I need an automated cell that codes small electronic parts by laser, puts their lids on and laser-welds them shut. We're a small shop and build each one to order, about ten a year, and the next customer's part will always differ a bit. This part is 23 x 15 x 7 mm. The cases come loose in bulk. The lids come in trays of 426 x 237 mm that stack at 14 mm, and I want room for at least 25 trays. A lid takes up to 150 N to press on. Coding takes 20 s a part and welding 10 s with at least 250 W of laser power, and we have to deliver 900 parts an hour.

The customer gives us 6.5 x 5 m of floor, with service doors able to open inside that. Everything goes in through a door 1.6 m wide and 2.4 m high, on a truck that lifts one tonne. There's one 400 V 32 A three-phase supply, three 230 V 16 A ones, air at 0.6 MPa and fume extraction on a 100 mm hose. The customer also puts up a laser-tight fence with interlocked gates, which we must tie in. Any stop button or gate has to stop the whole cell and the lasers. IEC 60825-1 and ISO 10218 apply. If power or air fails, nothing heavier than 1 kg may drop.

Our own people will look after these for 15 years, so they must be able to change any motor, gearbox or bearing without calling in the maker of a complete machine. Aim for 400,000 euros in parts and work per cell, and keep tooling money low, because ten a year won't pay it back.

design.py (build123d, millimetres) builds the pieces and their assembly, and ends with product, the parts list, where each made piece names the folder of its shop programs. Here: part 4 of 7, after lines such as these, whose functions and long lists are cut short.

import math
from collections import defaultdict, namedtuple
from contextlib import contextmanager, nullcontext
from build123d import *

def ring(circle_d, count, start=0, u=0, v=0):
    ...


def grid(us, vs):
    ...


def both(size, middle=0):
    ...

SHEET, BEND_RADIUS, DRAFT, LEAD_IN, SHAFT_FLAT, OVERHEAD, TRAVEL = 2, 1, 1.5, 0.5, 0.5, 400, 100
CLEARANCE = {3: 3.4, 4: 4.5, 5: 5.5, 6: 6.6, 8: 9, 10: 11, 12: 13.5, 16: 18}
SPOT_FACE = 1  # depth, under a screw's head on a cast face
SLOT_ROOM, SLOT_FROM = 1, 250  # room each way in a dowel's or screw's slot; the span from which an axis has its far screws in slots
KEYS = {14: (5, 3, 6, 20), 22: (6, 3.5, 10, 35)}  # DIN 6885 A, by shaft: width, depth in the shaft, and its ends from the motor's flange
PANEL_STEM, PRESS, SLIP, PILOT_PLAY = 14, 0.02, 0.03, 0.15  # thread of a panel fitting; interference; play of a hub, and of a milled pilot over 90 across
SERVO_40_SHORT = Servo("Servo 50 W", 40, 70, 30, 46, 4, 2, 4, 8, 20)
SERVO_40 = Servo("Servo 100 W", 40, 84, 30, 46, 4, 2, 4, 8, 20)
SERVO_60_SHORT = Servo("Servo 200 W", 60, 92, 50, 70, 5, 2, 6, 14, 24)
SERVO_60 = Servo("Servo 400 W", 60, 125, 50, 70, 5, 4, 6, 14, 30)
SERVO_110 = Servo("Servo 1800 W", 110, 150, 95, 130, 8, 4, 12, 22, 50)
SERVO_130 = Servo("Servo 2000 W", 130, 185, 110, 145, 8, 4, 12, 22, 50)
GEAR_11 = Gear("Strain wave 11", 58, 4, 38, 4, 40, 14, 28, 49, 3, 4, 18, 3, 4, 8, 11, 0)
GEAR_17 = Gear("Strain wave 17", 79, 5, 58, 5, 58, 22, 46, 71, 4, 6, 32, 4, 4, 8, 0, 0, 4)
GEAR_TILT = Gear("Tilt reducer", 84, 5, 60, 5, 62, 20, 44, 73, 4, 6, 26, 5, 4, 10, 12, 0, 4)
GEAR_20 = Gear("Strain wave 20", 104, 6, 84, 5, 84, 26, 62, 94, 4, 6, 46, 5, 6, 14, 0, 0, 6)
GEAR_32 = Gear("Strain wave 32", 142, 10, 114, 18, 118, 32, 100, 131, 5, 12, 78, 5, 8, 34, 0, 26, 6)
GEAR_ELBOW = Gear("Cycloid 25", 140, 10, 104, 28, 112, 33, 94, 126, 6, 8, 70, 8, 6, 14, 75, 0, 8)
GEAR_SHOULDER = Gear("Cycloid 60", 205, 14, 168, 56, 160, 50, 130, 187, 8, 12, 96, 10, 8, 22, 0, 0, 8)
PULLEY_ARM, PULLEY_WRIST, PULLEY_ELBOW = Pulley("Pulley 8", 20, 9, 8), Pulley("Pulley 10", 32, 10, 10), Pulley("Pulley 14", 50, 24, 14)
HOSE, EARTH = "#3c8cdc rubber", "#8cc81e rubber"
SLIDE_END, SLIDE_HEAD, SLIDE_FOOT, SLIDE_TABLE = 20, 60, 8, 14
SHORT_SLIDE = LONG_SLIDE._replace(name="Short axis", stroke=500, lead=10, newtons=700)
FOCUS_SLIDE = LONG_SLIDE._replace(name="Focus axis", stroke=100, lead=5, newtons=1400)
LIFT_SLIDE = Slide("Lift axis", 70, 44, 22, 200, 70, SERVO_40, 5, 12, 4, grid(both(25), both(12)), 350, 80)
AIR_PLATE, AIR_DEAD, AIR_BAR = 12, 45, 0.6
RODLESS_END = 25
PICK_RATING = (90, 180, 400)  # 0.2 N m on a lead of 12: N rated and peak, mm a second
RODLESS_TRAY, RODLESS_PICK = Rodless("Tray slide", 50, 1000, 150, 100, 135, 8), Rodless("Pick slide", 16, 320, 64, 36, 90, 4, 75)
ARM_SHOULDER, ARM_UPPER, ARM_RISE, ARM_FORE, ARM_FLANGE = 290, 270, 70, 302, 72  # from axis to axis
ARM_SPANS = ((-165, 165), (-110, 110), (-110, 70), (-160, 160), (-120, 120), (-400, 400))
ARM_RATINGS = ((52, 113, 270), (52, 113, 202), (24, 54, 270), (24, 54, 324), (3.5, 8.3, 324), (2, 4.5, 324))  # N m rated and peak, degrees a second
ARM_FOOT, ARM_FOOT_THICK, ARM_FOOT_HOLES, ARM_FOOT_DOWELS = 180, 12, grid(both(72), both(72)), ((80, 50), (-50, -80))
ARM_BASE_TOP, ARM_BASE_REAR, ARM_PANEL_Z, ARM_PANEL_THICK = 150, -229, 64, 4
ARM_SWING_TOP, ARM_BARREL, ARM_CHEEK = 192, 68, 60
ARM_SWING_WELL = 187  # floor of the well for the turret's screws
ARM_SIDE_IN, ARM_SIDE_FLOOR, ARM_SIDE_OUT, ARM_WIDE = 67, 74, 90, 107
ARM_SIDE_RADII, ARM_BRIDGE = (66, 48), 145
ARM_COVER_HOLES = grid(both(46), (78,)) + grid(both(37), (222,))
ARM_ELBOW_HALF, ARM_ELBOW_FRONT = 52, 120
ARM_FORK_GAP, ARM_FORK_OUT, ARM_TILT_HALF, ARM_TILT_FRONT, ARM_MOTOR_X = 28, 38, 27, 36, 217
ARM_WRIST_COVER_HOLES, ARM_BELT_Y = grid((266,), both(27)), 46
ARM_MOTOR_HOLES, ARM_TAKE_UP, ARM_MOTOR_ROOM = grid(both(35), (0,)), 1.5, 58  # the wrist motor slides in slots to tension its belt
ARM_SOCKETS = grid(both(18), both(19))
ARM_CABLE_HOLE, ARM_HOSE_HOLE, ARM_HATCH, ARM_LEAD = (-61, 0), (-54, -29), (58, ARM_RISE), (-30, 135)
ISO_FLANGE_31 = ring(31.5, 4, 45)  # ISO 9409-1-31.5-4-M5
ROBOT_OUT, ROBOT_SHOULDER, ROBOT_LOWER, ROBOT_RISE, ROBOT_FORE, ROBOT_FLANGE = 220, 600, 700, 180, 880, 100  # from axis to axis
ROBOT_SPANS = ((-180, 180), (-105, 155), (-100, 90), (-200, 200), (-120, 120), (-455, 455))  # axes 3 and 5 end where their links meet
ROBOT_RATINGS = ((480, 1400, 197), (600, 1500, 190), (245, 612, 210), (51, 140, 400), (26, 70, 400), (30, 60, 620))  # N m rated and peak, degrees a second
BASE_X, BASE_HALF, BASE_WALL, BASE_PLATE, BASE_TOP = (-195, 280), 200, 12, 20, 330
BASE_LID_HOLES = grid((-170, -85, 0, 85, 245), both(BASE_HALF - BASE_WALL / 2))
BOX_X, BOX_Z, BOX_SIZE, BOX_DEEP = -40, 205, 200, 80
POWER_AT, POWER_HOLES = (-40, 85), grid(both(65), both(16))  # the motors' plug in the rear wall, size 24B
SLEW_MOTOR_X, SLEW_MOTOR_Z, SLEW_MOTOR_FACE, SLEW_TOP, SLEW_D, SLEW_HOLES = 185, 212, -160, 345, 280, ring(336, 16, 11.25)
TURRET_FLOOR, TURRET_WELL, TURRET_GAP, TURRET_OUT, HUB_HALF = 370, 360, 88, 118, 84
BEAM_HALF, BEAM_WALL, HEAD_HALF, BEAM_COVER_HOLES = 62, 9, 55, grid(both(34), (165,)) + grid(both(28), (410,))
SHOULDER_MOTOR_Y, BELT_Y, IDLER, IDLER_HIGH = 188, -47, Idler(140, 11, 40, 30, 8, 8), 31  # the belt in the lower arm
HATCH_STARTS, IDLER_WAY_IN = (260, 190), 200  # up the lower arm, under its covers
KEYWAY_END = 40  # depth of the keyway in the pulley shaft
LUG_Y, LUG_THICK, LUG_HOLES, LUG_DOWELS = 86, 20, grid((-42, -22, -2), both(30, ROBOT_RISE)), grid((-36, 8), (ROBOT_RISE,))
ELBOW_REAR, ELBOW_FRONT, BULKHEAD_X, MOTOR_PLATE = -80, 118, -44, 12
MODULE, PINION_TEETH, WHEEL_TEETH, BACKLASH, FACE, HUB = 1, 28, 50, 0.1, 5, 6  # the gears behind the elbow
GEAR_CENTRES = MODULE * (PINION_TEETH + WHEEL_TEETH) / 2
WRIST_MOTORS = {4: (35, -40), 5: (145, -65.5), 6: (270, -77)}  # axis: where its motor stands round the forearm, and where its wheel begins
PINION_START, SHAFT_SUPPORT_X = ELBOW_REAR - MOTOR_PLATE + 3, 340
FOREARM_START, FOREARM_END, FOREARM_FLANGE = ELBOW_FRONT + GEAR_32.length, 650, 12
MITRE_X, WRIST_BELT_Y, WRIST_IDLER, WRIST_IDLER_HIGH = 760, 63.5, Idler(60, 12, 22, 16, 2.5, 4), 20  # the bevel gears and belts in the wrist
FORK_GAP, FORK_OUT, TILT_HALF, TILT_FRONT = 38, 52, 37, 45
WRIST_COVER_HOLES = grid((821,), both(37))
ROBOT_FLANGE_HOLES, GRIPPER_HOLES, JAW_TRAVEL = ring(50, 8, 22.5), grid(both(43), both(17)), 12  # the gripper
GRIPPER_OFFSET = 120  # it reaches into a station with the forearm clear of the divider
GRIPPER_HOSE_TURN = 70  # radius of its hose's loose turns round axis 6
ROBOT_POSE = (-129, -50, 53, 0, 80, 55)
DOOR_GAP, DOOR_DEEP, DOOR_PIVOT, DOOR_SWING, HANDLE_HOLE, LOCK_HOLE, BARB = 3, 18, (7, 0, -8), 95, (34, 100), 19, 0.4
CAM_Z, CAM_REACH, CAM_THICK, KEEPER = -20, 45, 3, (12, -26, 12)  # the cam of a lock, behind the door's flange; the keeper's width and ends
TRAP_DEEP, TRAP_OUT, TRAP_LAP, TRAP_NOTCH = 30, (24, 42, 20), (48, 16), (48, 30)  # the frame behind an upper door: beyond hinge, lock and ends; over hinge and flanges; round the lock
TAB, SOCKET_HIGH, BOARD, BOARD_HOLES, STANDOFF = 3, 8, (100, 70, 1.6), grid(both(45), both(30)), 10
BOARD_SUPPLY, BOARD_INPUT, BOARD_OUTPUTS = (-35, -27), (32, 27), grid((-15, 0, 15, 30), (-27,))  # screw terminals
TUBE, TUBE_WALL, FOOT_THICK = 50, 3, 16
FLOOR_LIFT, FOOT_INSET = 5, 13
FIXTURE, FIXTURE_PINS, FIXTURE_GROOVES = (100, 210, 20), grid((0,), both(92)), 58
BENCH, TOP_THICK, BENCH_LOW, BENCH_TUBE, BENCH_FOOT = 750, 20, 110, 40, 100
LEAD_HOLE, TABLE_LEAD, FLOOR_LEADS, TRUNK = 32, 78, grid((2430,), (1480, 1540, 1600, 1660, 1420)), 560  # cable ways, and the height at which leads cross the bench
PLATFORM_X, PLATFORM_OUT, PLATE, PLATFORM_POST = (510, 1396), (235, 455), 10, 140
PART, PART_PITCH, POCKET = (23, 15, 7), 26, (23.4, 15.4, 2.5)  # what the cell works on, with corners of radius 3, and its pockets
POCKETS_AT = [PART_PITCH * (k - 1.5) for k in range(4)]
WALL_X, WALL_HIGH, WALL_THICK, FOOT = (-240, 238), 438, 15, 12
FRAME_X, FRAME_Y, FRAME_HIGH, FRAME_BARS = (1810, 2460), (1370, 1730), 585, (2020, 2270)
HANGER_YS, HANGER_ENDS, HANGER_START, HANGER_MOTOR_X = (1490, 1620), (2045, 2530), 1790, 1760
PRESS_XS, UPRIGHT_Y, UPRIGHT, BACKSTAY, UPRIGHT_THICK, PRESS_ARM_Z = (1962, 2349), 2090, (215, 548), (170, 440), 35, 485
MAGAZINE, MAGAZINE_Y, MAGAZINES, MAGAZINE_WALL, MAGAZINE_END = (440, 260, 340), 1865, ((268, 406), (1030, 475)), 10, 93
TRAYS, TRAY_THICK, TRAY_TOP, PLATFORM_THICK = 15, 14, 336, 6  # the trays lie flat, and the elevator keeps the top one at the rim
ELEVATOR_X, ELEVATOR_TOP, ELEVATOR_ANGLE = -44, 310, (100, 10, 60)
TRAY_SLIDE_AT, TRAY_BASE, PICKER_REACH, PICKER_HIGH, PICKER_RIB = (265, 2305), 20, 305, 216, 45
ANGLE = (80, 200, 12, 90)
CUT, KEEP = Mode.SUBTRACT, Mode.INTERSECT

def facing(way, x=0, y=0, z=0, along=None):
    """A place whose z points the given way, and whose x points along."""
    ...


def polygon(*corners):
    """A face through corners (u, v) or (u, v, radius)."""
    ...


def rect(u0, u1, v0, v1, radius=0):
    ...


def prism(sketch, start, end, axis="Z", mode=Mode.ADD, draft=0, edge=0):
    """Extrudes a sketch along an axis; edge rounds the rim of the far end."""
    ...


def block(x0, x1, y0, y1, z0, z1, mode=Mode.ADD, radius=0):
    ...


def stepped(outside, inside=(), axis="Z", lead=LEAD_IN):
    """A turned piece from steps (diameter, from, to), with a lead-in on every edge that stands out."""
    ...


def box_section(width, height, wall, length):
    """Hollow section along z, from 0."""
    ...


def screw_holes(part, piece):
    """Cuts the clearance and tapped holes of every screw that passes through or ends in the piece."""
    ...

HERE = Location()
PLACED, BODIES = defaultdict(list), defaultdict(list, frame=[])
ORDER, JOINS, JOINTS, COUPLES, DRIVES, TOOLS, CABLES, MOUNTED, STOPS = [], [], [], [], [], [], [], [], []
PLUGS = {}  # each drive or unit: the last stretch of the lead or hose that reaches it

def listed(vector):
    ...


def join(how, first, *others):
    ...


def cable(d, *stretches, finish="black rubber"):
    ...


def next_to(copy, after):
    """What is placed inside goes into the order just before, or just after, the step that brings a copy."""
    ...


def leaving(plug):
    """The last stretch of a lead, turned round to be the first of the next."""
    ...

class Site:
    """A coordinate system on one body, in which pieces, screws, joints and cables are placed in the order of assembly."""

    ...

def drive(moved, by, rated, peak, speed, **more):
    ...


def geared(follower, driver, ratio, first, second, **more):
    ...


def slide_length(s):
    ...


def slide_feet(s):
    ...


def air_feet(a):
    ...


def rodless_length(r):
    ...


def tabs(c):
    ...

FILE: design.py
def make_frame_plug():
    with BuildPart() as part:
        half = BENCH_TUBE / 2
        block(*both(half), *both(half), 0, 3, radius=1.5 * TUBE_WALL)
        block(*both(half - TUBE_WALL), *both(half - TUBE_WALL), -12, 0, radius=0.5 * TUBE_WALL)
        block(*both(half - TUBE_WALL - 2), *both(half - TUBE_WALL - 2), -12, 0, CUT, 1)
        screw_holes(part, "Frame plug")
    return part.part


def make_frame_bar():
    with BuildPart() as part:
        box_section(BENCH_TUBE, BENCH_TUBE, TUBE_WALL, FRAME_Y[1] - FRAME_Y[0] - 2 * BENCH_TUBE)
        screw_holes(part, "Frame bar")
    return part.part


def make_frame_brace():
    with BuildPart() as part:
        box_section(BENCH_TUBE, BENCH_TUBE, TUBE_WALL, FRAME_X[1] - FRAME_X[0] - 2 * BENCH_TUBE)
        screw_holes(part, "Frame brace")
    return part.part


def make_frame_foot():
    with BuildPart() as part:
        block(*both(26), *both(52), 0, FOOT, radius=4)
        screw_holes(part, "Frame foot")
    return part.part


def make_short_hanger():
    with BuildPart() as part:
        block(HANGER_START, HANGER_ENDS[0], *both(FOCUS_SLIDE.width / 2), -PLATE, 0, radius=3)
        screw_holes(part, "Short hanger")
    return part.part


def make_long_hanger():
    with BuildPart() as part:
        block(HANGER_START, HANGER_ENDS[1], *both(SHORT_SLIDE.width / 2), -PLATE, 0, radius=3)
        screw_holes(part, "Long hanger")
    return part.part


def make_cylinder_angle():
    with BuildPart() as part:
        prism(polygon((0, 0), (ANGLE[0], 0), (ANGLE[0], ANGLE[2]), (ANGLE[2], ANGLE[2]), (ANGLE[2], ANGLE[1]), (0, ANGLE[1])), *both(ANGLE[3] / 2))
        screw_holes(part, "Cylinder angle")
    return part.part


def upright(size):
    half, high = size[0] / 2, size[1]
    prism(polygon((-half, 0), (half, 0), (half, high - 120), (half - 48, high), (48 - half, high), (-half, high - 120)), 0, UPRIGHT_THICK, "Y")
    prism(rect(*both(half - 62), 0.3 * high, 0.76 * high, 15), 0, UPRIGHT_THICK, "Y", CUT)


def make_upright():
    with BuildPart() as part:
        upright(UPRIGHT)
        screw_holes(part, "Upright")
    return part.part


def make_backstay():
    with BuildPart() as part:
        upright(BACKSTAY)
        screw_holes(part, "Backstay")
    return part.part


def make_press_foot():
    with BuildPart() as part:
        block(-175, 135, -8, 150, 0, FOOT, radius=4)
        screw_holes(part, "Press foot")
    return part.part


def make_press_arm():
    with BuildPart() as part:
        block(*both(55), -250, 0, 0, 20)
        screw_holes(part, "Press arm")
    return part.part


def make_press_punch():
    with BuildPart() as part:
        stepped([(8, -10, 0), (16, 0, 44), (30, 44, 58)])
        screw_holes(part, "Press punch")
    return part.part


# ---------------------------------------------------------------- magazines


def make_magazine_plate():
    with BuildPart() as part:
        block(-100, MAGAZINE[0], -15, MAGAZINE[1] + 15, -PLATE, 0, radius=3)
        block(ELEVATOR_X - 0.5, 30, *both(LIFT_SLIDE.width / 2 + 2, MAGAZINE[1] / 2), -PLATE, 0, CUT, 1)
        screw_holes(part, "Magazine plate")
    return part.part


def make_magazine_wall():
    with BuildPart() as part:
        half = MAGAZINE[0] / 2
        prism(polygon((0, 0), (2 * half, 0), (2 * half, MAGAZINE[2]), (half + 45, MAGAZINE[2]), (half + 45, 90, 40), (half - 45, 90, 40), (half - 45, MAGAZINE[2]), (0, MAGAZINE[2])), 0, MAGAZINE_WALL, "Y")
        screw_holes(part, "Magazine wall")
    return part.part


def make_magazine_end():
    with BuildPart() as part:
        prism(rect(0, MAGAZINE_END, 0, MAGAZINE[2]), 0, MAGAZINE_WALL, "X")
        screw_holes(part, "Magazine end")
    return part.part


def make_elevator_plate():
    with BuildPart() as part:
        prism(rect(82, 240, 0, ELEVATOR_TOP), ELEVATOR_X - PLATE, ELEVATOR_X, "X")
        screw_holes(part, "Elevator plate")
    return part.part


def make_elevator_rib():
    with BuildPart() as part:
        prism(rect(ELEVATOR_X, -MAGAZINE_WALL, 0, ELEVATOR_TOP), 82, 94, "Y")
        screw_holes(part, "Elevator rib")
    return part.part


def make_elevator_angle():
    with BuildPart() as part:
        leg, wall, width = ELEVATOR_ANGLE
        prism(polygon((0, 0), (leg, 0), (leg, wall), (wall, wall), (wall, leg), (0, leg)), *both(width / 2))
        screw_holes(part, "Elevator angle")
    return part.part


def make_tray_platform():
    with BuildPart() as part:
        block(14, MAGAZINE[0] - 40, 48, MAGAZINE[1] - 48, -PLATFORM_THICK, 0, radius=8)
        screw_holes(part, "Tray platform")
    return part.part


def make_magazine_guide():
    with BuildPart() as part:
        block(0, 165, -1, 14, 0, PLATE)
        screw_holes(part, "Magazine guide")
    return part.part


def make_tray_stack():
    with BuildPart() as part:
        x0, x1, y0, y1, high = 2, MAGAZINE[0] - 12, MAGAZINE_WALL + 1, MAGAZINE[1] - MAGAZINE_WALL - 2, TRAYS * TRAY_THICK
        block(x0, x1, y0, y1, 0, high)
        with Locations(*[(0, y, k * TRAY_THICK) for k in range(1, TRAYS) for y in (y0, y1)]):
            block(x0, x1, *both(3), 0, 4, CUT)
        with Locations(((x0 + x1) / 2, 0, high)), GridLocations(PART_PITCH, 0, 16, 1):
            block(*both(POCKET[1] / 2), y0 + 3, y1 - 3, -3, 0, CUT)
        screw_holes(part, "Tray stack")
    return part.part


def make_tray_slide_base():
    with BuildPart() as part:
        block(0, rodless_length(RODLESS_TRAY), *both(RODLESS_TRAY.width / 2 + 2), 0, TRAY_BASE, radius=3)
        screw_holes(part, "Tray slide base")
    return part.part


def make_picker_base():
    with BuildPart() as part:
        block(*both(68), *both(80), 0, FOOT, radius=3)
        screw_holes(part, "Picker base")
    return part.part


def make_picker_column():
    with BuildPart() as part:
        prism(rect(*both(55), 0, PICKER_HIGH), *both(10), "Y")
        screw_holes(part, "Picker column")
    return part.part


def make_picker_jib():
    with BuildPart() as part:
        prism(polygon((-55, -PICKER_REACH), (55, -PICKER_REACH), (55, 20), (25, 50), (-25, 50), (-55, 20)), 0, FOOT)
        screw_holes(part, "Picker jib")
    return part.part


def make_picker_rib():
    with BuildPart() as part:
        prism(polygon((-56, 0), (-56, -70), (ANGLE[0] + 5 - PICKER_REACH, -45), (ANGLE[0] + 5 - PICKER_REACH, 0)), *both(FOOT / 2), "X")
        screw_holes(part, "Picker rib")
    return part.part


# ---------------------------------------------------------------- drive trains


def put_servo(site, servo, spin=None, turn=0):
    """A servo with its flange at the site; gives the stator, the rotor and the rotor's site."""
    fixed = site.put(servo.name + " stator", way="-Z", travel=servo.shaft_length + 20)
    spin = spin or site.joint(fixed.name.replace("stator", "shaft"), "hinge", "+Z")
    return fixed, site.at(Rot(0, 0, turn), spin.body).put(servo.name + " rotor", way=None), spin


def servo_plug(site, servo):
    return site.run(*[(0, 0.6 * servo.frame + out, -0.75 * servo.length, "-Y") for out in (14, 0)])


def bolt_servo(site, servo, fixed, mount, bite=None):
    site.screw(servo.screw, fixed, mount, "-Z", -servo.flange, ring(servo.circle, servo.screws, 45), servo.flange, bite=bite)


def fit_servo(site, servo, mount, bite=None, spin=None):
    fixed, turning, spin = put_servo(site, servo, spin)
    bolt_servo(site, servo, fixed, mount, bite)
    return fixed, turning, spin


def put_gear(site, out, gear, way="+Z", spin=None):
    """The three parts of a reducer: its case at the site, its output at out, its input on a hinge of its own."""
    case = site.put(gear.name + " case", way=way)
    spin = spin or site.joint(out.body + " input", "hinge", "+Z")
    return case, out.put(gear.name + " output", way=None), site.at(HERE, spin.body).put(gear.name + " input", way=None), spin


def bolt_gear(site, gear, case, mount, from_behind=False):
    way, level = ("-Z", 0) if from_behind else ("+Z", gear.thick)
    site.screw(gear.screw, case, mount, way, level, ring(gear.circle, gear.screws, 180 / gear.screws), gear.thick)


def bolt_link(out, gear, link, output, grip, driven=False, dowels=2, slotted=False, **how):
    """A link on a reducer's output: dowels between the screws clock it and carry the torque."""
    if gear.dowel:
        out.dowel(gear.dowel, link, output, "+Z", gear.length, ring(gear.out_circle, dowels), grip + how.get("sunk", 0), driven, slotted)
    out.screw(gear.out_screw, link, output, "+Z", gear.length + grip, ring(gear.out_circle, gear.out_screws, 180 / gear.out_screws), grip, bite=1.5 * gear.out_screw, **how)


def fit_key(spin, servo, turning):
    join("press", spin.put(f"Key {KEYS[servo.shaft][0]}", way="-X", travel=20), turning)


def fit_fixture(site, below):
    """A weld fixture on its pins. A sprung pin at one corner of each pocket holds the part against the two datum walls opposite."""
    with site.aside(f"fixture {len(PLACED['Weld fixture']) + 1}"):
        fixture = site.put("Weld fixture")
        for at in grid(both(FIXTURE_GROOVES / 2), [PART_PITCH * k for k in range(-3, 4)]):  # fume and spatter fall through
            site.hole(fixture, "+Z", FIXTURE[2] - 6, at, 6, FIXTURE[2] - 6)
        for k, y in enumerate(POCKETS_AT):
            at = (PART[0] / 2, y + PART[1] / 2)
            site.hole(fixture, "+Z", FIXTURE[2] - 6, at, 6, 8, reamed=True)
            join("press", site.put("Thrust pin", Pos(*at, FIXTURE[2] - 6), None if k else "+Z", 20), fixture)
    join("rests", fixture, below)
    return fixture


def fit_gearmotor(site, out, gear, servo, mount, ratio, rating, from_behind=False, moved=None):
    """A reducer with its servo behind it, built aside and screwed into a link; gives the output flange. moved: the link that turns, if it carries the case."""
    moved = moved or out
    with site.aside(moved.body + " drive", "-Z" if from_behind else "+Z", servo.length + gear.length + gear.back):
        case, output, wave, spin = put_gear(site, out, gear, spin=site.joint(moved.body + " input", "hinge", "+Z"))
        fixed, turning, _ = fit_servo(site.at(Pos(0, 0, -gear.back)), servo, case, spin=spin)
    bolt_gear(site, gear, case, mount, from_behind)
    PLUGS[moved.body] = servo_plug(site.at(Pos(0, 0, -gear.back)), servo)
    join("press", turning, wave)  # a shaft with a flat, locked by the input's own clamp screw
    geared(spin, moved, ratio, wave, output, unit=True)
    drive(moved, (fixed, turning), *rating, brake=True)
    return output


def put_bearing(outer_site, inner_site, size, way="+Z", travel=30):
    return outer_site.put(f"Bearing {size} outer", way=way, travel=travel), Site(outer_site.frame, inner_site.body).put(f"Bearing {size} inner", way=None)


def end_stops(moved, moving, fixed):
    span = next(j["range"] for j in JOINTS if j["name"] == moved.body)
    STOPS.extend({"joint": moved.body, "at": end, "between": [moving.name, fixed.name]} for end in span)


def in_chain(site, carriage, size, towed=0):
    """The way of a lead through the energy chain whose fixed end is at the site."""
    length, _, thick, high = size
    fixed = site.run((0, 0, thick / 2, "+X"), (length - high / 2, 0, thick / 2, "+X"), (length - thick / 2, 0, high / 2, "+Z"), (length - high / 2, 0, high - thick / 2, "-X"))
    return fixed + Site(site.frame, carriage).run((towed, 0, high - thick / 2, "-X"))


def fit_slide(site, name, s, under, pose, pinned=False, way="+Z", **more):
    """A ball screw axis with its servo; gives the site on top of its carriage, and the carriage."""
    motor = site.at(facing("-X", slide_length(s), 0, s.axis, "-Y"))
    moved = site.joint(name, "slide", "+X", (0, s.stroke), pose, Pos(SLIDE_END + s.table / 2, 0, 0), **more)
    spin = motor.joint(name + " screw", "hinge", "+Z")
    with site.aside(name, way):
        body, carriage, screw = site.put(s.name + " body"), moved.put(s.name + " carriage", way=None), spin.put(s.name + " screw", way=None)
        fixed, turning, _ = fit_servo(motor, s.servo, body, spin=spin)
    beds = under if isinstance(under, list) else [under]
    for near, far in zip(slide_feet(s), slide_feet(s)[2:]):
        if math.dist(near, far) > SLOT_FROM:
            site.hole(body, "+Z", SLIDE_FOOT, far, CLEARANCE[s.bolt], SLIDE_FOOT, toward=near)
    for k, bed in enumerate(beds):
        site.screw(s.bolt, body, bed, "+Z", SLIDE_FOOT, slide_feet(s)[k :: len(beds)], SLIDE_FOOT)
    if pinned:
        site.dowel(6, body, beds[0], "+Z", 0, [(x - 18, y) for x, y in slide_feet(s)[::2]], SLIDE_FOOT, slotted=True)
    PLUGS[name] = servo_plug(motor, s.servo)
    join("press", turning, screw)  # a clamping coupling
    geared(spin, moved, 360 / s.lead, screw, carriage, unit=True)
    drive(moved, (fixed, turning), s.newtons, 3 * s.newtons, min(50 * s.lead, 500), brake=True)
    end_stops(moved, carriage, body)
    return moved.at(Pos(0, 0, s.height + SLIDE_TABLE)), carriage


def air_drive(moved, body, moving, bore):
    newtons = round(AIR_BAR * math.pi * bore**2 / 4 * 0.7)
    drive(moved, (body, moving), newtons, newtons, 400)
    end_stops(moved, moving, body)


def fit_air(site, name, a, under, pose=0, then=None, **more):
    """A guided cylinder; gives the site on the face of its plate, and the plate."""
    moved = site.joint(name, "slide", "+X", (0, a.stroke), pose, **more)
    body, rods = site.put(a.name + " body"), moved.put(a.name + " rods", way=None)
    site.screw(a.bolt, body, under, "+Z", a.thick - a.sunk, air_feet(a), a.thick - a.sunk, sunk=a.sunk, then=then)
    air_drive(moved, body, rods, a.bore)
    PLUGS[name] = site.run(*[(-a.stroke - AIR_DEAD + 22, 0, a.thick + out, "-Z") for out in (12, 0)])
    return moved.at(facing("+X", 2 + AIR_PLATE, 0, a.thick / 2 + 1)), rods


def fit_cups(site, name, holder, level, points):
    """Suction cups on a face, joined by a hose; the vacuum comes to the first one's barb, on its +y side."""
    site.screw_in("Suction cup", holder, "+Z", level, points, 5, 6)
    barbs = [site.run(*[(x, y + out, level + 9, "-Y") for out in (16, 5)]) for x, y in points]
    for barb in barbs[1:]:
        cable(4, leaving(barbs[0]), barb, finish=HOSE)
    PLUGS[name + " cups"] = barbs[0]


def fit_rodless(site, name, r, under, pose, **more):
    moved = site.joint(name, "slide", "+X", (0, r.stroke), pose, Pos(RODLESS_END + r.table / 2, 0, 0), **more)
    body, carriage = site.put(r.name + " body"), moved.put(r.name + " carriage", way=None)
    ends = (RODLESS_END / 2, rodless_length(r) - RODLESS_END / 2)
    site.screw(r.bolt, body, under, "+Z", PLATE, grid(ends, both(0.26 * r.width)), PLATE, sunk=0.92 * r.height - PLATE)
    if r.motor:
        drive(moved, (body, carriage), *PICK_RATING)
        end_stops(moved, carriage, body)
        PLUGS[name] = site.run(*[(-r.motor + 15, 0, r.height - 1 + out, "-Z") for out in (20, 0)])
    else:
        air_drive(moved, body, carriage, r.bore)
        PLUGS[name] = site.run(*[(rodless_length(r) + out, 0, r.height / 2, "-X") for out in (12, 0)])
    return moved.at(Pos(0, 0, r.height)), carriage

def build_small_arm(site, name, pose):
    """A six-axis arm, built from its base out; gives the base."""
    axis = lambda on, n, way, place=HERE: on.joint(f"{name} {n}", "hinge", way, ARM_SPANS[n - 1], pose[n - 1], place)
    base = site.put("Arm base")
    panel = site.at(facing("-X", ARM_BASE_REAR, 0, ARM_PANEL_Z))
    with panel.aside(name + " sockets"):
        plate = panel.put("Arm socket plate")
        panel.through_panel("Round socket", 20, plate, "+Z", ARM_PANEL_THICK, ARM_SOCKETS, ARM_PANEL_THICK)
    panel.screw(4, plate, base, "+Z", ARM_PANEL_THICK, grid(both(38), both(45)), ARM_PANEL_THICK, "Button")
    site.grommet("Small grommet", 16, base, "+Z", ARM_BASE_TOP, ARM_CABLE_HOLE, 32)
    site.grommet("Small grommet", 16, base, "+Z", ARM_BASE_TOP, ARM_HOSE_HOLE, 32)

    swing, on_base = axis(site, 1, "+Z"), Pos(0, 0, ARM_BASE_TOP)
    output = fit_gearmotor(site.at(on_base), swing.at(on_base), GEAR_20, SERVO_60_SHORT, base, -120, ARM_RATINGS[0])
    turret = swing.put("Arm turret")
    bolt_link(swing.at(on_base), GEAR_20, turret, output, ARM_SWING_WELL - ARM_BASE_TOP - GEAR_20.length, slotted=True, kind="Flat")
    swing.grommet("Small grommet", 16, turret, "+Z", ARM_SWING_TOP, ARM_CABLE_HOLE, 19)
    swing.grommet("Small grommet", 16, turret, "+Z", ARM_SWING_TOP, ARM_HOSE_HOLE, 19)

    upper, on_cheek = axis(swing, 2, "+Y", Pos(0, 0, ARM_SHOULDER)), facing("+Y", 0, ARM_CHEEK)
    output = fit_gearmotor(swing.at(Pos(0, 0, ARM_SHOULDER) * on_cheek), upper.at(on_cheek), GEAR_20, SERVO_60_SHORT, turret, -120, ARM_RATINGS[1])
    cover = swing.put("Arm turret cover", travel=180)
    swing.screw(4, cover, turret, "+Z", ARM_SWING_TOP + 4, grid(both(76), both(31)), 4)
    side = upper.put("Arm drive side", way="+Y", travel=200)
    bolt_link(upper.at(on_cheek), GEAR_20, side, output, 8 - SPOT_FACE, slotted=True, sunk=SPOT_FACE)

    elbow, on_elbow = axis(upper, 3, "+Y", Pos(0, 0, ARM_UPPER)), facing("+Y", 0, ARM_ELBOW_HALF)
    with elbow.aside(name + " elbow", "-Y", 200):
        housing = elbow.put("Arm elbow")
        elbow.grommet("Grommet", LEAD_HOLE, housing, "-Y", -ARM_ELBOW_HALF - 2, ARM_HATCH)  # the plugs of both motors are reached through it
        output = fit_gearmotor(elbow.at(on_elbow), Site(upper.frame * Pos(0, 0, ARM_UPPER) * on_elbow, upper.body), GEAR_17, SERVO_40, housing, 100, ARM_RATINGS[2], moved=elbow)
    bolt_link(upper.at(Pos(0, 0, ARM_UPPER) * on_elbow), GEAR_17, side, output, 8 - SPOT_FACE, driven=True, sunk=SPOT_FACE)
    rings = [put_bearing(swing.at(facing("-Y", 0, 7 - ARM_CHEEK, ARM_SHOULDER)), upper, "6805"), put_bearing(elbow.at(facing("-Y", 0, 7 - ARM_ELBOW_HALF)), upper, "6805")]
    other = upper.put("Arm cable side", way="-Y")
    upper.dowel(6, other, side, "-Y", -ARM_SIDE_IN - 1, grid(both(19), (ARM_BRIDGE,)), 10)
    upper.screw(6, other, side, "-Y", SPOT_FACE - 78, grid(both(13), both(17, ARM_BRIDGE)), 10 - SPOT_FACE, sunk=SPOT_FACE)
    for (outer, inner), holder in zip(rings, (turret, housing)):
        join("press", outer, holder)
        join("press", inner, other)
    for turn, tray in ((0, side), (180, other)):
        lid = upper.at(Rot(0, 0, turn))
        lid.screw(4, lid.put("Arm side cover", way="+Y"), tray, "+Y", ARM_SIDE_OUT + 6, ARM_COVER_HOLES, 6, sunk=12)

    fore, on_front = axis(elbow, 4, "+X", Pos(0, 0, ARM_RISE)), facing("+X", ARM_ELBOW_FRONT)
    output = fit_gearmotor(elbow.at(Pos(0, 0, ARM_RISE) * on_front * Rot(0, 0, 90)), fore.at(on_front), GEAR_17, SERVO_40, housing, -100, ARM_RATINGS[3])
    fork = fore.put("Arm forearm", way="+X")
    bolt_link(fore.at(on_front), GEAR_17, fork, output, 10, kind="Flat")

    wrist, on_fork = axis(fore, 5, "+Y", Pos(ARM_FORE, 0, 0)), facing("-Y", 0, ARM_TILT_HALF + GEAR_11.length)
    gear = fore.at(Pos(ARM_FORE, 0, 0) * on_fork)
    case, output, wave, spin = put_gear(gear, wrist.at(on_fork), GEAR_11, "-Z")
    bolt_gear(gear, GEAR_11, case, fork, from_behind=True)
    tilt = wrist.put("Arm wrist", way="+X")
    bolt_link(wrist.at(on_fork), GEAR_11, tilt, output, 5)
    mount = fore.at(facing("+Y", ARM_MOTOR_X, ARM_FORK_OUT))
    with mount.aside(name + " wrist motor"):
        plate = mount.put("Arm motor plate")
        fixed, turning, shaft = fit_servo(mount.at(Rot(0, 0, 90)), SERVO_40_SHORT, plate, bite=4)
    mount.screw(4, [], fork, "+Z", 4, ARM_MOTOR_HOLES, 4, bite=8)
    wheels = [fore.at(facing("+Y", x, ARM_BELT_Y), on.body).put(PULLEY_ARM.name, Rot(0, 0, turn)) for x, on, turn in ((ARM_MOTOR_X, shaft, 90), (ARM_FORE, spin, 0))]
    join("glue", wheels[0], turning)  # the flats drive; retaining compound keeps the pulleys on
    join("glue", wheels[1], wave)
    geared(shaft, spin, None, *wheels, belt=fore.put("Arm wrist belt", facing("+Y", ARM_MOTOR_X, ARM_BELT_Y), "threaded").name)
    geared(spin, wrist, 50, wave, output, unit=True)
    drive(wrist, (fixed, turning), *ARM_RATINGS[4], brake=True)
    for turn in (0, 180):
        lid = fore.at(Rot(turn, 0, 0))
        lid.screw(3, lid.put("Arm wrist cover", way="+Y"), fork, "+Y", ARM_FORK_OUT + 5, ARM_WRIST_COVER_HOLES, 5, sunk=19)

    hand, on_nose = axis(wrist, 6, "+X"), facing("+X", ARM_TILT_FRONT)
    case, flange = wrist.put("Roll actuator case", on_nose, "+X"), hand.put("Roll actuator output", on_nose, None)
    wrist.at(on_nose).screw(3, case, tilt, "+Z", 5, ring(47, 4, 45), 5)
    drive(hand, (case, flange), *ARM_RATINGS[5], brake=True)
    tool = hand.at(facing("+X", ARM_FLANGE))
    plate = tool.put("Suction plate")
    tool.screw(5, plate, flange, "+Z", 10, ISO_FLANGE_31, 10, bite=6)
    fit_cups(tool, name, plate, 10, grid(both(PART_PITCH), (0,)))
    TOOLS.append({"on": flange.name, "at": listed(tool.spot(0, 0, 0)), "payload_kg": 2.5})

    # Two sockets take the motors and brakes and two the encoders. The harness has nine cores for each motor, and thins as they branch off.
    # Two loose turns round axis 1 and two round axis 4 give it and the vacuum hose their slack; both trunnions are hollow.
    def up_the_base(hole, radius):
        turns = [(x * radius, v * radius, ARM_BASE_TOP + 10 + k, (-v, x, 0)) for k, (x, v) in enumerate(2 * ring(2, 4, 270))][:-1]
        return site.run((*hole, 122, "+Z"), (*hole, 150, "+Z"), (-0.7 * radius, -0.7 * radius, ARM_BASE_TOP + 9, (1, -1, 0)), *turns[:4]) + swing.run(*turns[4:], (-radius, 8, ARM_BASE_TOP + 17, "-Y"), (*hole, 176, "+Z"), (*hole, 200, "+Z"))

    def up_the_arm(x):
        return swing.run((x, -50, ARM_SHOULDER, "-Y")) + upper.run((x, -74, 0, "-Y"), (x, -92, 22, "+Z"), (x, -92, ARM_UPPER - 22, "+Z"), (x, -74, ARM_UPPER, "+Y")) + elbow.run((x, -47, 0, "+Y"))

    def to_the_forearm(up, radius=62):
        x, z = ARM_HATCH[0], ARM_HATCH[1] + up
        turns = [(134 + up / 2 + 3 * k, y * radius, v * radius, (0, -v, y)) for k, (y, v) in enumerate(2 * ring(2, 4, 270))][:-1]
        return elbow.run((x, -47, z, "-Y"), (x + 30, -radius - 4, z, "+X"), (ARM_ELBOW_FRONT, -radius - 2, z - 20, (1, 0, -2))) + elbow.at(Pos(0, 0, ARM_RISE)).run(*turns[:4]) + fore.run(*turns[4:])

    split, in_elbow, in_forearm = site.run((-120, 0, 70, "+X")), elbow.run((14, -40, 28, (1, 0, 2))), fore.run((172, -51, 0, "+X"))
    PLUGS[name] = site.run((*ARM_LEAD, 2, "+Z"), (ARM_LEAD[0] - 70, ARM_LEAD[1], ARM_PANEL_Z, "-X"), (ARM_BASE_REAR + 20, ARM_LEAD[1], ARM_PANEL_Z, "-X"), (ARM_BASE_REAR - 44, 70, ARM_PANEL_Z, "-Y"))
    for u, v in ARM_SOCKETS:
        cable(7, PLUGS[name][-1:], panel.run((u, v, ARM_PANEL_THICK + 16, "-Z")))
        cable(6, panel.run((u, v, ARM_PANEL_THICK - PANEL_STEM, "-Z")), split)
    cable(5, split, site.run((-40, 44, 73, "+X")), PLUGS[name + " 1"])
    cable(11, split, up_the_base(ARM_CABLE_HOLE, 66))
    in_turret = swing.run((*ARM_CABLE_HOLE, 200, "+Z"))
    cable(5, in_turret, swing.run((-25, -10, 226, "+X")), PLUGS[name + " 2"])
    cable(10, in_turret, swing.run((-42, -34, 262, "+Z"), (-20, -42, 286, "+X")), up_the_arm(2.5))
    for x in (-5, 0, 5, 10):  # four leads pass side by side behind the elbow's motor
        cable(5, up_the_arm(2.5)[-1:], elbow.run((x, -40, 10, "+Z")), in_elbow)
    cable(5, in_elbow, elbow.run((30, -20, 0, "-Z"), (20, -16, -26, (-1, 0, -1))), PLUGS[name + " 3"][1:])
    cable(5, in_elbow, elbow.run((38, -38, 58, (1, 0, 1))), PLUGS[name + " 4"][1:])
    cable(7, in_elbow, to_the_forearm(-6), in_forearm)
    cable(5, in_forearm, fore.run((181, -34, 0, "+Y")), servo_plug(mount.at(Rot(0, 0, 90)), SERVO_40_SHORT)[1:])
    cable(5, in_forearm, fore.run((ARM_FORE - 16, -49, 0, "+X"), (ARM_FORE, -34, 0, "+Y")), wrist.run((0, -18, 0, "+Y")))
    PLUGS[name + " cups"] = (site.run((-48, -20, 2, "+Z")) + up_the_base(ARM_HOSE_HOLE, 77) + swing.run((-40, -39, 296, "+Z"), (-20, -42, 298, "+X")) + up_the_arm(-5) + elbow.run((4, -40, 40, "+Z"))
                             + to_the_forearm(6) + fore.run((166, -60, -10, "-Z"), (200, -50, -48, "+X"), (ARM_FORE - 30, -50, -48, "+X")) + wrist.run((66, -50, -10, "+X")) + hand.run((88, -52, 8, "+Z")) + PLUGS[name + " cups"])
    return base


def fit_small_arm(site, name, top, pose):
    with site.aside(name):
        base = build_small_arm(site, name, pose)
    site.dowel(6, base, top, "+Z", 0, ARM_FOOT_DOWELS, ARM_FOOT_THICK)
    site.screw(10, base, top, "+Z", ARM_FOOT_THICK, ARM_FOOT_HOLES, ARM_FOOT_THICK, singly=True)


def fit_robot_base(site):
    """The welded base with the slew drive hung under its lid; gives the turning site and the drive's output."""
    with site.aside("robot base weldment"):
        foot = site.put("Robot foot")
        front = site.weld("Robot front wall", Pos(0, -BASE_HALF, 0), "+Z", foot)
        rear = site.weld("Robot rear wall", Pos(0, BASE_HALF - BASE_WALL, 0), "+Z", foot)
        for x in (BASE_X[0], BASE_X[1] - BASE_WALL):
            site.weld("Robot side wall", Pos(x, 0, 0), "+Z", foot, front, rear, travel=320)
        box = site.weld("Robot terminal box", facing("-Y", BOX_X, -BASE_HALF, BOX_Z), "-Y", front)
        PLUGS["robot base"] = earth(site, front, BASE_WALL, "-Y", BOX_X + 60, -BASE_HALF, BOX_Z + 60)
    MOUNTED.append(foot.name)
    swing, motor = site.joint("robot 1", "hinge", "+Z", ROBOT_SPANS[0], ROBOT_POSE[0]), site.at(facing("+Y", SLEW_MOTOR_X, SLEW_MOTOR_FACE, SLEW_MOTOR_Z))
    spin = motor.joint("robot 1 input", "hinge", "+Z")
    with site.aside("slew drive", travel=220):
        case, output, worm = site.put("Slew drive case"), swing.put("Slew drive output", way=None), spin.put("Slew drive input", way=None)
        lid = site.put("Robot base lid", Pos(0, 0, BASE_TOP - BASE_PLATE))
        site.screw(8, [site.put("Slew ring", Pos(0, 0, BASE_TOP)), lid], case, "+Z", BASE_TOP + BASE_PLATE, SLEW_HOLES, 2 * BASE_PLATE, "Flat")
    for wall, holes in ((front, BASE_LID_HOLES[::2]), (rear, BASE_LID_HOLES[1::2])):
        site.screw(6, lid, wall, "+Z", BASE_TOP, holes, BASE_PLATE, "Flat")
    fixed, turning, _ = fit_servo(motor, SERVO_130, case, spin=spin)
    join("press", turning, worm)  # a shaft with a flat, locked by the input's own clamp screw
    geared(spin, swing, 90, worm, output, unit=True)
    drive(swing, (fixed, turning), *ROBOT_RATINGS[0], brake=True)
    for piece, z in (("Round socket", BOX_Z - 50), ("Round socket", BOX_Z), ("Cable gland", BOX_Z + 50)):
        site.through_panel(piece, 20, box, "-X", BOX_X - BOX_SIZE / 2, [(-BASE_HALF - BOX_DEEP / 2, z)], 8)
    PLUGS["robot 1"] = servo_plug(motor, SERVO_130)
    rear_panel = site.at(facing("+Y", POWER_AT[0], BASE_HALF, POWER_AT[1]))
    rear_panel.bolt("Power socket", HERE, rear, 4, POWER_HOLES, 4)
    PLUGS["robot power"] = site.run((BASE_X[0] - 120, 120, 14, "+Y"), (-200, BASE_HALF + 210, 30, "+X")) + rear_panel.run(*[(0, 0, out, "-Z") for out in (90, 29)])
    PLUGS["robot encoders"] = [site.run(*[(BOX_X - BOX_SIZE / 2 - out, -BASE_HALF - BOX_DEEP / 2, z, "+X") for out in (60, 16)]) for z in (BOX_Z - 50, BOX_Z)]
    site.bolt("Robot terminal lid", facing("-Y", BOX_X, -BASE_HALF - BOX_DEEP, BOX_Z), box, 4, ring(BOX_SIZE - 8, 4), 3, kind="Button")
    return swing, output


def fit_robot_wrist(fore, flange):
    """Fork, tilt housing and flange gearbox; gives the two moving sites, the fork, the flange gearbox's output and the two inputs that the belts drive, each with its shaft."""
    axis = lambda on, n, way, place=HERE: on.joint(f"robot {n}", "hinge", way, ROBOT_SPANS[n - 1], ROBOT_POSE[n - 1], place)
    fork = fore.put("Wrist fork", way="+X")
    joint_face = fore.at(facing("-X", FOREARM_END))
    joint_face.dowel(GEAR_32.dowel, flange, fork, "+Z", 0, ring(GEAR_32.out_circle, 1), FOREARM_FLANGE, driven=True, slotted=True)
    joint_face.screw(GEAR_32.out_screw, flange, fork, "+Z", FOREARM_FLANGE, ring(GEAR_32.out_circle, GEAR_32.out_screws, 180 / GEAR_32.out_screws), FOREARM_FLANGE, singly=True)
    wrist, on_fork = axis(fore, 5, "+Y", Pos(ROBOT_FORE, 0, 0)), facing("-Y", 0, TILT_HALF + GEAR_TILT.length)
    gear = fore.at(Pos(ROBOT_FORE, 0, 0) * on_fork)
    case, output, wave, tilt_input = put_gear(gear, wrist.at(on_fork), GEAR_TILT, "-Z")
    bolt_gear(gear, GEAR_TILT, case, fork, from_behind=True)
    housing = wrist.put("Tilt housing", way="+X")
    bolt_link(wrist.at(on_fork), GEAR_TILT, housing, output, 5, driven=True)
    geared(tilt_input, wrist, 50, wave, output, unit=True)
    outer, inner = put_bearing(wrist.at(facing("-Y", 0, 7 - TILT_HALF)), fore, "6805", travel=50)
    trunnion = fore.put("Wrist trunnion", facing("-Y", ROBOT_FORE), "-Y")
    fore.screw(4, trunnion, fork, "-Y", -FORK_OUT - 5, ring(50, 4, 45, ROBOT_FORE), 5, singly=True)
    join("press", outer, housing)
    join("press", inner, trunnion)

    hand, idler = axis(wrist, 6, "+X"), wrist.at(facing("-Y")).joint("robot 6 input", "hinge", "+Z")
    case, flange_out, sleeve = wrist.put("Flange gearbox case", way="+X"), hand.put("Flange gearbox output", way=None), idler.put("Flange gearbox input", way=None)
    wrist.screw(4, case, housing, "+X", TILT_FRONT + 6, ring(63, 4, 45), 6, singly=True)
    idler_shaft = idler.put("Wrist idler shaft")
    join("glue", idler_shaft, sleeve)
    geared(idler, hand, 32, sleeve, flange_out, unit=True)
    return wrist, hand, fork, flange_out, ((tilt_input, wave), (idler, idler_shaft))


def fit_gripper(hand, flange):
    tool = hand.at(facing("+X", ROBOT_FLANGE, along="+Z"))
    adapter = tool.put("Gripper adapter")
    tool.screw(4, adapter, flange, "+Z", 7, ROBOT_FLANGE_HOLES, 7, sunk=5)
    base = tool.at(Pos(0, -GRIPPER_OFFSET, 12))
    jaws = [base.at(Rot(0, 0, turn)).joint(name, "slide", "+X", (0, JAW_TRAVEL), 4) for turn, name in ((0, "gripper"), (180, "gripper second jaw"))]
    body, first, second = base.put("Gripper body"), jaws[0].put("Gripper jaw", way=None), jaws[1].put("Gripper jaw", way=None)
    base.screw(5, body, adapter, "+Z", 10, GRIPPER_HOLES, 10)
    for jaw, copy in zip(jaws, (first, second)):
        air_drive(jaw, body, copy, 25)
        jaw.screw(5, jaw.put("Gripper finger", way="+X"), copy, "+X", 57, grid(both(6), (56,)), 12, sunk=5)
    TOOLS.append({"on": flange.name, "at": listed(tool.spot(0, 0, 0)), "payload_kg": 10})  # the robot's rating at its flange; gripper and fixture weigh 2.6 kg


def fit_robot(site):
    """The floor robot, built from its base out."""
    axis = lambda on, n, way, place=HERE: on.joint(f"robot {n}", "hinge", way, ROBOT_SPANS[n - 1], ROBOT_POSE[n - 1], place)
    swing, output = fit_robot_base(site)
    turret = swing.put("Turret")
    swing.dowel(8, turret, output, "+Z", SLEW_TOP, ring(130, 2), TURRET_WELL - SLEW_TOP, slotted=True)
    swing.screw(10, turret, output, "+Z", TURRET_WELL, ring(130, 8, 22.5), TURRET_WELL - SLEW_TOP)

    shoulder = swing.at(Pos(ROBOT_OUT, 0, ROBOT_SHOULDER))
    lower, on_cheek = axis(shoulder, 2, "+Y"), facing("-Y", 0, TURRET_OUT + GEAR_SHOULDER.thick, along="-X")
    beam = lower.put("Lower arm", travel=250)
    output = fit_gearmotor(shoulder.at(on_cheek), lower.at(on_cheek), GEAR_SHOULDER, SERVO_110, turret, 121, ROBOT_RATINGS[1], from_behind=True)
    bolt_link(lower.at(on_cheek), GEAR_SHOULDER, beam, output, 16, driven=True, slotted=True)
    far = shoulder.at(facing("+Y", 0, -SHOULDER_MOTOR_Y))
    with far.aside("elbow motor", "-Z", 250):
        trunnion = far.put("Shoulder trunnion")
        spin = far.joint("robot 3 motor", "hinge", "+Z")
        small = [put_bearing(far.at(Pos(0, 0, SHOULDER_MOTOR_Y - HUB_HALF + z)), spin, "6805") for z in (-1, 6)]
        with far.aside("elbow motor and shaft", "-Z", 200):
            fixed, turning, _ = put_servo(far, SERVO_110, spin)
            fit_key(spin, SERVO_110, turning)  # the key drives; the set screw only takes up its play
            shaft = spin.put("Pulley shaft")
            spin.hole(shaft, "-X", -19, (0, KEYWAY_END), 8, 10)  # the broach runs out here
            spin.set_screw(4, 5, shaft, "+X", SERVO_110.shaft / 2 - SHAFT_FLAT, (0, 30), 8.5)
        bolt_servo(far, SERVO_110, fixed, trunnion)
        PLUGS["robot 3"] = servo_plug(far, SERVO_110)
        driving = spin.put(PULLEY_ELBOW.name, Pos(0, 0, SHOULDER_MOTOR_Y + BELT_Y))
        large = put_bearing(Site(far.frame * Pos(0, 0, SHOULDER_MOTOR_Y - HUB_HALF), lower.body), far, "6820", travel=90)
    shoulder.screw(8, trunnion, turret, "-Y", -TURRET_OUT - 14, ring(GEAR_SHOULDER.circle, 12, 15), 14)
    join("press", trunnion, large[1], *(outer for outer, _ in small))
    join("press", shaft, *(inner for _, inner in small))
    join("glue", shaft, driving)  # on all pulleys the flats drive, and retaining compound keeps them on
    join("press", large[0], beam)

    head = lower.at(Pos(0, 0, ROBOT_LOWER))
    elbow, on_head = axis(head, 3, "+Y"), facing("+Y", 0, HEAD_HALF)
    case, output, wave, elbow_input = put_gear(head.at(on_head), elbow.at(on_head), GEAR_ELBOW)
    bolt_gear(head.at(on_head), GEAR_ELBOW, case, beam)
    driven = head.at(facing("+Y", 0, BELT_Y), elbow_input.body).put(PULLEY_ELBOW.name, way="-Z")
    join("glue", driven, wave)
    geared(spin, elbow_input, None, driving, driven, belt=lower.put("Elbow belt", facing("+Y", 0, BELT_Y, along="+Z"), "threaded").name)
    geared(elbow_input, elbow, -81, wave, output, unit=True)
    drive(elbow, (fixed, turning), *ROBOT_RATINGS[2], brake=True, **{"with": lower.body})
    head.bolt("Elbow cap", facing("-Y", 0, -HEAD_HALF), beam, 5, ring(100, 3, 270), 5)
    # The belt goes on slack. The tensioner is turned with a ball-end key through the far hatch and locked from outside; it takes up 5.4 mm of belt.
    stand = lower.at(facing("+Y", IDLER.across, BEAM_WALL - BEAM_HALF, IDLER.along, "+Z"))
    hub = stand.put("Idler hub", way=[(0, 0, 35), (IDLER_WAY_IN - IDLER.along, -IDLER.across, 0), (0, 0, 100)])
    stand.joint("robot 3 idler", "hinge", "+Z").put("Idler roller", way=None)
    stand.screw(IDLER.screw, beam, hub, "-Z", -BEAM_WALL, [(-IDLER.throw, 0)], BEAM_WALL, "Flat")
    for turn in (180, 0):
        lid = lower.at(Rot(0, 0, turn) * Pos(0, BEAM_HALF, 0))
        cover = lid.put("Lower arm cover", way="+Y")
        lid.screw(5, cover, beam, "+Y", 6, BEAM_COVER_HOLES, 6, sunk=6)
    lug = elbow.put("Elbow lug", way="+Y")
    bolt_link(elbow.at(on_head), GEAR_ELBOW, lug, output, LUG_THICK - 7, slotted=True, sunk=5)
    line = elbow.at(Pos(0, 0, ROBOT_RISE))
    housing = line.put("Elbow housing", way="-Y")
    elbow.dowel(8, lug, housing, "+Y", LUG_Y, LUG_DOWELS, LUG_THICK, driven=True)
    elbow.screw(8, lug, housing, "+Y", LUG_Y + LUG_THICK - 10, LUG_HOLES, LUG_THICK - 10, sunk=10)

    fore, on_front = axis(line, 4, "+X"), facing("+X", ELBOW_FRONT)
    case, output, wave, roll_input = put_gear(line.at(on_front), fore.at(on_front), GEAR_32)
    bolt_gear(line.at(on_front), GEAR_32, case, housing)
    geared(roll_input, fore, -50, wave, output, unit=True)
    with fore.aside("forearm", "+X"):
        tube = fore.put("Forearm tube", facing("+X", FOREARM_START + FOREARM_FLANGE))
        root = fore.weld("Forearm flange", facing("+X", FOREARM_START), "-X", tube)
        nose = fore.weld("Forearm flange", facing("-X", FOREARM_END), "+X", tube)
    bolt_link(fore.at(on_front), GEAR_32, root, output, FOREARM_FLANGE, dowels=1, slotted=True, singly=True)
    wrist, hand, fork, flange, wrist_inputs = fit_robot_wrist(fore, nose)

    # Two shafts run one inside the other from the gears behind the elbow to the mitre gearbox in the fork.
    rear = line.at(facing("+X"))
    shafts = {4: Site(rear.frame, roll_input.body), 5: rear.joint("robot 5 shaft", "hinge", "+Z"), 6: rear.joint("robot 6 shaft", "hinge", "+Z")}
    mitre = fore.at(Pos(MITRE_X, 0, 0))
    crosses = {n: mitre.at(facing(way)).joint(f"robot {n} cross shaft", "hinge", "+Z") for n, way in ((5, "+Y"), (6, "-Y"))}
    box = mitre.put("Mitre case", way="+Y", travel=160)
    inputs = {n: mitre.at(HERE, shafts[n].body).put(name, way=None) for n, name in ((5, "Mitre outer input"), (6, "Mitre inner input"))}
    outputs = {n: crosses[n].put(name, way=None) for n, name in ((5, "Mitre tilt output"), (6, "Mitre flange output"))}
    mitre.screw(4, box, fork, "+Y", FORK_OUT + 5, ring(78, 4, 45), 5)
    for n, turn, (second, second_shaft) in zip((5, 6), (0, 180), wrist_inputs):
        side = fore.at(Rot(turn, 0, 0))
        near = crosses[n].put(PULLEY_WRIST.name, Pos(0, 0, WRIST_BELT_Y))
        further = second.put(PULLEY_WRIST.name, Pos(0, 0, WRIST_BELT_Y)) if n == 6 else side.at(facing("+Y", ROBOT_FORE, WRIST_BELT_Y), second.body).put(PULLEY_WRIST.name)
        join("glue", near, outputs[n])
        join("glue", further, second_shaft)
        geared(crosses[n], second, None, near, further, belt=side.put("Wrist belt", facing("+Y", MITRE_X, WRIST_BELT_Y), "threaded").name)
        geared(shafts[n], crosses[n], 1, inputs[n], outputs[n], unit=True)
        stand = side.at(facing("+Y", MITRE_X, FORK_OUT + 2) * Pos(WRIST_IDLER.along, WRIST_IDLER.across))  # it takes up 2.7 mm of belt
        hub, _ = stand.put("Wrist idler hub", travel=40), stand.joint(f"robot {n} idler", "hinge", "+Z").put("Wrist idler roller", way=None)
        stand.screw(WRIST_IDLER.screw, hub, fork, "+Z", 8, [(WRIST_IDLER.throw, 0)], 8, bite=8, sunk=WRIST_IDLER_HIGH - 8)
        side.screw(4, side.put("Wrist cover", way="+Y"), fork, "+Y", FORK_OUT + 8, WRIST_COVER_HOLES, 6, sunk=20)

    with shafts[4].aside("roll wheel and bearing", "-Z", 260):
        wheels = {4: shafts[4].put("Roll wheel")}
        outer, inner = put_bearing(shafts[4].at(Pos(0, 0, WRIST_MOTORS[4][1])), rear, "6805", "-Z")
    join("press", wheels[4], wave, outer)
    bulkhead = rear.put("Elbow bulkhead", Pos(0, 0, BULKHEAD_X), "-Z")
    rear.screw(4, bulkhead, housing, "-Z", BULKHEAD_X - 10, ring(131, 3, 90), 10)
    join("press", inner, bulkhead)
    # Each long shaft goes in with its wheel, and finds the flat in the mitre gearbox as the wheel is turned.
    long_shafts = {}
    for n, name in ((5, "Tilt"), (6, "Flange")):
        with shafts[n].aside(name + " shaft and wheel", "-Z", 900):
            long_shafts[n] = shafts[n].put(name + " shaft")
            with shafts[n].aside(name + " wheel and bearing", "-Z") if n == 5 else nullcontext():
                wheels[n] = shafts[n].put(name + " wheel", way="-Z")
                if n == 5:
                    outer, inner = put_bearing(rear.at(Pos(0, 0, BULKHEAD_X - 10)), shafts[n], "6805")
            join("glue", wheels[n], long_shafts[n])
            if n == 5:  # it halves the inner shaft's free length, which would whirl at 1800 rpm
                join("glue", shafts[n].put("Shaft support", Pos(0, 0, SHAFT_SUPPORT_X), "+Z", 450), long_shafts[n])
    join("press", wheels[5], inner)
    join("press", outer, bulkhead)
    with rear.aside("elbow motor plate", "-Z"):
        plate = rear.put("Elbow motor plate", Pos(0, 0, ELBOW_REAR))
        outer, inner = put_bearing(rear.at(Pos(0, 0, ELBOW_REAR - 8)), shafts[6], "6000")
    rear.screw(5, plate, housing, "-Z", ELBOW_REAR - MOTOR_PLATE, ring(158, 6, 0), MOTOR_PLATE)
    join("press", outer, plate)
    join("press", long_shafts[6], inner)
    for (n, (angle, _)), name, moved in zip(WRIST_MOTORS.items(), ("Roll", "Tilt", "Flange"), (fore, wrist, hand)):
        centre, upright = Pos(*ring(2 * GEAR_CENTRES, 1, angle)[0]), 180 * (angle > 180)
        mount = rear.at(centre * Pos(0, 0, ELBOW_REAR - MOTOR_PLATE) * Rot(0, 0, upright))
        mesh = angle + 180 + 180 / PINION_TEETH + angle * WHEEL_TEETH / PINION_TEETH
        with mount.aside(name + " motor", "-Z"):
            fixed, turning, spin = put_servo(mount, SERVO_60, turn=mesh - upright)
            shaft = rear.at(centre * Rot(0, 0, mesh), spin.body)
            fit_key(shaft.at(Pos(0, 0, ELBOW_REAR - MOTOR_PLATE)), SERVO_60, turning)
            gear = shaft.put(name + " pinion")
            shaft.set_screw(4, 5, gear, "+X", SERVO_60.shaft / 2 - SHAFT_FLAT, (0, PINION_START + 5.5), 5.5)
        clear = [at for at in ring(SERVO_60.circle, 4, 45) if (mount.spot(*at, 0) - rear.spot(0, 0, ELBOW_REAR - MOTOR_PLATE)).length > 20]
        mount.screw(SERVO_60.screw, fixed, plate, "-Z", -SERVO_60.flange, clear, SERVO_60.flange)
        geared(spin, shafts[n], -WHEEL_TEETH / PINION_TEETH, gear, wheels[n])
        drive(moved, (fixed, turning), *ROBOT_RATINGS[n - 1], brake=True, **({"with": f"robot {n - 1}"} if n > 4 else {}))
    fit_gripper(hand, flange)

    # Motor and encoder cores meet under the hollow slew drive and rise through it. A loop of 600 mm beside the lower arm
    # wraps onto the hub as axis 2 leans forward; the harness enters the hub and leaves the arm behind the elbow.
    for outside, at in ((-102, (20, 0)), (-50, (20, 580))):
        lower.hole(beam, "-X", outside, at, LEAD_HOLE, 20)
        with next_to(beam, after=True):
            join("press", lower.put("Grommet", facing("-X", outside + 4, *at), "-X", 12), beam)
    inside = BOX_X - BOX_SIZE / 2 + PANEL_STEM
    power, meeting = site.run((POWER_AT[0], BASE_HALF, POWER_AT[1], "-Y")), site.run((0, 0, 150, "+Z"))
    cable(22, power, meeting)
    cable(4, power, site.run((BOX_X, -120, 110, "-Y"), (BOX_X + 10, -194, 135, "-Y"), (BOX_X + 40, -250, 200, "+Z")), PLUGS["robot base"], finish=EARTH)
    for up in (-50, 0):
        cable(8, site.run((inside, -BASE_HALF - BOX_DEEP / 2, BOX_Z + up, "+X"), (BOX_X - up / 4, -194, 135, "+Y"), (-10, -100, 100, "+Y")), meeting)

    def harness(y):
        loop = ((-65, -74, 490, (-1, 0, 3)), (-70, -74, 590, (1, 0, 3)), (-10, -74, 630, "+X"), (40, -60, 560, "-Z"), (75, -10, 465, (2, 1, -1)))
        return (swing.run((-14, y, 380, "+Z"), *[(x, side, z + y, way) for x, side, z, way in loop])
                + lower.run((-135, 20 + y, 0, "+X"), (-90, 20 + y, 0, "+X"), (0, 20 + y, 120, "+Z"), (15, 20 + y, 520, "+Z"), (-45, 20 + y, 580, "-X"), (-130, 20 + y, 640, "+Z")))

    cable(16, meeting, harness(-3), line.run((-225, 0, -100, "+Z"), (-185, 0, -76, "+Z")))
    cable(8, line.run((-185, 0, -76, "+Y"), (-185, 80, 0, "+Z"), (-185, 32, 60, "-Y")))
    cable(8, line.run((-185, 0, -76, "-Y"), (-185, -80, 0, "+Z"), (-185, -32, 60, "+Y")))
    cable(10, leaving(meeting), site.run((50, -120, 90, (1, -1, 0)), (110, -170, 110, (1, -1, 1)), (SLEW_MOTOR_X, -200, 138, "-Y"), (SLEW_MOTOR_X, -270, 106, "-Y")), PLUGS["robot 1"])
    for side, motor in zip(both(1), ("robot 3", "robot 2")):
        cable(10, meeting, swing.run((12, 12 * side, 380, "+Z"), (120, 40 * side, 420, "+X"), (200, 120 * side, 440, (0, side, 0))), PLUGS[motor])
    # Two loose turns behind the flange give the gripper's hose its slack for the three wrist axes.
    turns = [(58 + 4 * k, y * GRIPPER_HOSE_TURN, z * GRIPPER_HOSE_TURN, (0, -z, y)) for k, (y, z) in enumerate((3 * ring(2, 4, 270))[:9])]
    PLUGS["gripper"] = (site.run(*[(x, -BASE_HALF - BOX_DEEP / 2, BOX_Z + 50, "+X") for x in (inside - 80, inside)], (BOX_X, -194, 150, "+Y"), (-20, -100, 98, "+Y"), (-18, 8, 150, "+Z"))
                        + harness(8) + line.run((-170, 10, -120, "+X"), (-100, -20, -96, "+X"), (110, -20, -86, "+X"))
                        + fore.run((230, 0, -36, "+X"), (600, 0, -36, "+X"), (640, 0, -56, "+X"), (730, -30, -62, "+X"), (785, -30, -66, "+X")) + wrist.run(*turns[:4])
                        + hand.run(*turns[4:], (114, 38, -68, (2, 1, 0)), (135, 62, -22, (0, 1, 2)), (135, GRIPPER_OFFSET - 23, 0, "+Y")))


def hang_door(site, door, jamb, name=None, butt=False, guarded=None):
    """A door on two weld-on hinges. Gives the functions that fit its pull and its lock after painting. guarded: a laser door with a light trap, and the name of the switch that senses its lock's cam."""
    pivot, kind = (Pos(-1.5, 0, 7), "Butt hinge") if butt else (Pos(DOOR_PIVOT), "Hinge")
    unlocked = {"after": {name + " lock": 90}} if name and door.lock else {}
    leaf = Site(site.frame, site.joint(name, "hinge", "-Y", (0, DOOR_SWING), 0, pivot, **unlocked).body) if name else site
    pan = leaf.put(door.name)
    for y in both(door.height / 2 - 80):
        join("weld", site.put(kind + " fixed", Pos(0, y, 0), "+Z" if butt else "-Z", 40), jamb)
        join("weld", leaf.put(kind + " moving", Pos(0, y, 0), None), pan)
    keeper = site.weld("Lock keeper", Pos(door.width + DOOR_GAP, 0, 0), "-Z", jamb, travel=40) if door.lock else None
    trap = site.weld("Door frame", HERE, "-Z", jamb, travel=40) if guarded else None

    def fit_pull():
        join("snap", leaf.put("Flush pull", Pos(door.width - door.handle, 0, 0), travel=30), pan)

    def fit_lock():
        lock = leaf.at(Pos(door.width - door.lock, 0, 0))
        case, key = lock.put("Door lock", travel=30), lock
        if name:
            key = lock.joint(name + " lock", "hinge", "+Z", (0, 90))
        barrel = key.put("Lock barrel", way=None)
        key.screw(5, key.put("Lock cam", way="-Z", travel=60), barrel, "-Z", CAM_Z - CAM_THICK, [(0, 0)], 0.2, "Button", singly=True, then=(0, 0, -40))
        join("snap", case, pan)
        if name:
            next(j for j in JOINTS if j["name"] == key.body)["holds_by"] = [case.name, barrel.name]
        if guarded:
            behind = site.at(facing("-Z", door.width + DOOR_GAP + KEEPER[0] / 2, -16, CAM_Z + 0.2))
            behind.screw(3, behind.put("Door switch", way=[(0, 0, 1), (-14, 0, 0), (0, 0, 25)]), keeper, "+Z", 5, [(0, 0)], 5, sunk=3)
            cover = site.put("Lock cover", Pos(door.width, 0, -TRAP_DEEP - SHEET), "-Z", 20)
            site.screw(4, cover, trap, "-Z", -TRAP_DEEP - 2 * SHEET, grid((door.width + 16,), both(TRAP_NOTCH[1] + 14)), SHEET, "Button")
            join("glue", site.put("Door seal", way="threaded"), trap)
            PLUGS[guarded] = behind.run(*[(8, 0, 8 + out, "-Z") for out in (25, 0)])

    return [fit_pull, fit_lock] if keeper else [fit_pull]


def earth(site, metal, thickness, way, *at):
    """An earth stud pressed into a sheet before painting; gives the end of its wire."""
    own = site.at(facing(way, *at))
    own.hole(metal, "+Z", 0, (0, 0), 8, thickness)
    join("press", own.put("Earth stud", travel=30), metal)
    return own.run(*[(0, 0, 16 + out, "-Z") for out in (20, 0)])


def fit_unit(site, piece, c, place, under):
    """A boxed unit on its tabs; gives the end of a lead at each of its sockets."""
    site.bolt(piece, place, under, c.bolt, tabs(c), TAB)
    return [site.at(place).run(*[(-c.length / 4, socket_y(c, k), c.height + SOCKET_HIGH + out, "-Z") for out in (20, 0)]) for k in range(c.sockets)]


def socket_y(c, k):
    return (k - (c.sockets - 1) / 2) * c.width / c.sockets

def socket(c, at, k):
    """Where a lead leaves the k-th socket of a unit that stands on a bench floor."""
    return at[0] - c.length / 4, at[1] + socket_y(c, k), BENCH_LOW + FLOOR_LIFT + 3 + c.height + SOCKET_HIGH


def fit_board(site, under):
    """The interface board on its spacers; gives the end of a lead at each terminal: supply, inputs, and the four outputs."""
    spacers = [site.screw_in("Board spacer", under, "+Z", 0, [at], 3, 5) for at in BOARD_HOLES]
    board = site.put("Interface board", Pos(0, 0, STANDOFF))
    for spacer, at in zip(spacers, BOARD_HOLES):
        site.screw(3, board, spacer, "+Z", STANDOFF + BOARD[2], [at], BOARD[2])
    return [site.run(*[(*at, STANDOFF + up, "-Z") for up in (40, 6)]) for at in (BOARD_SUPPLY, BOARD_INPUT, *BOARD_OUTPUTS)]
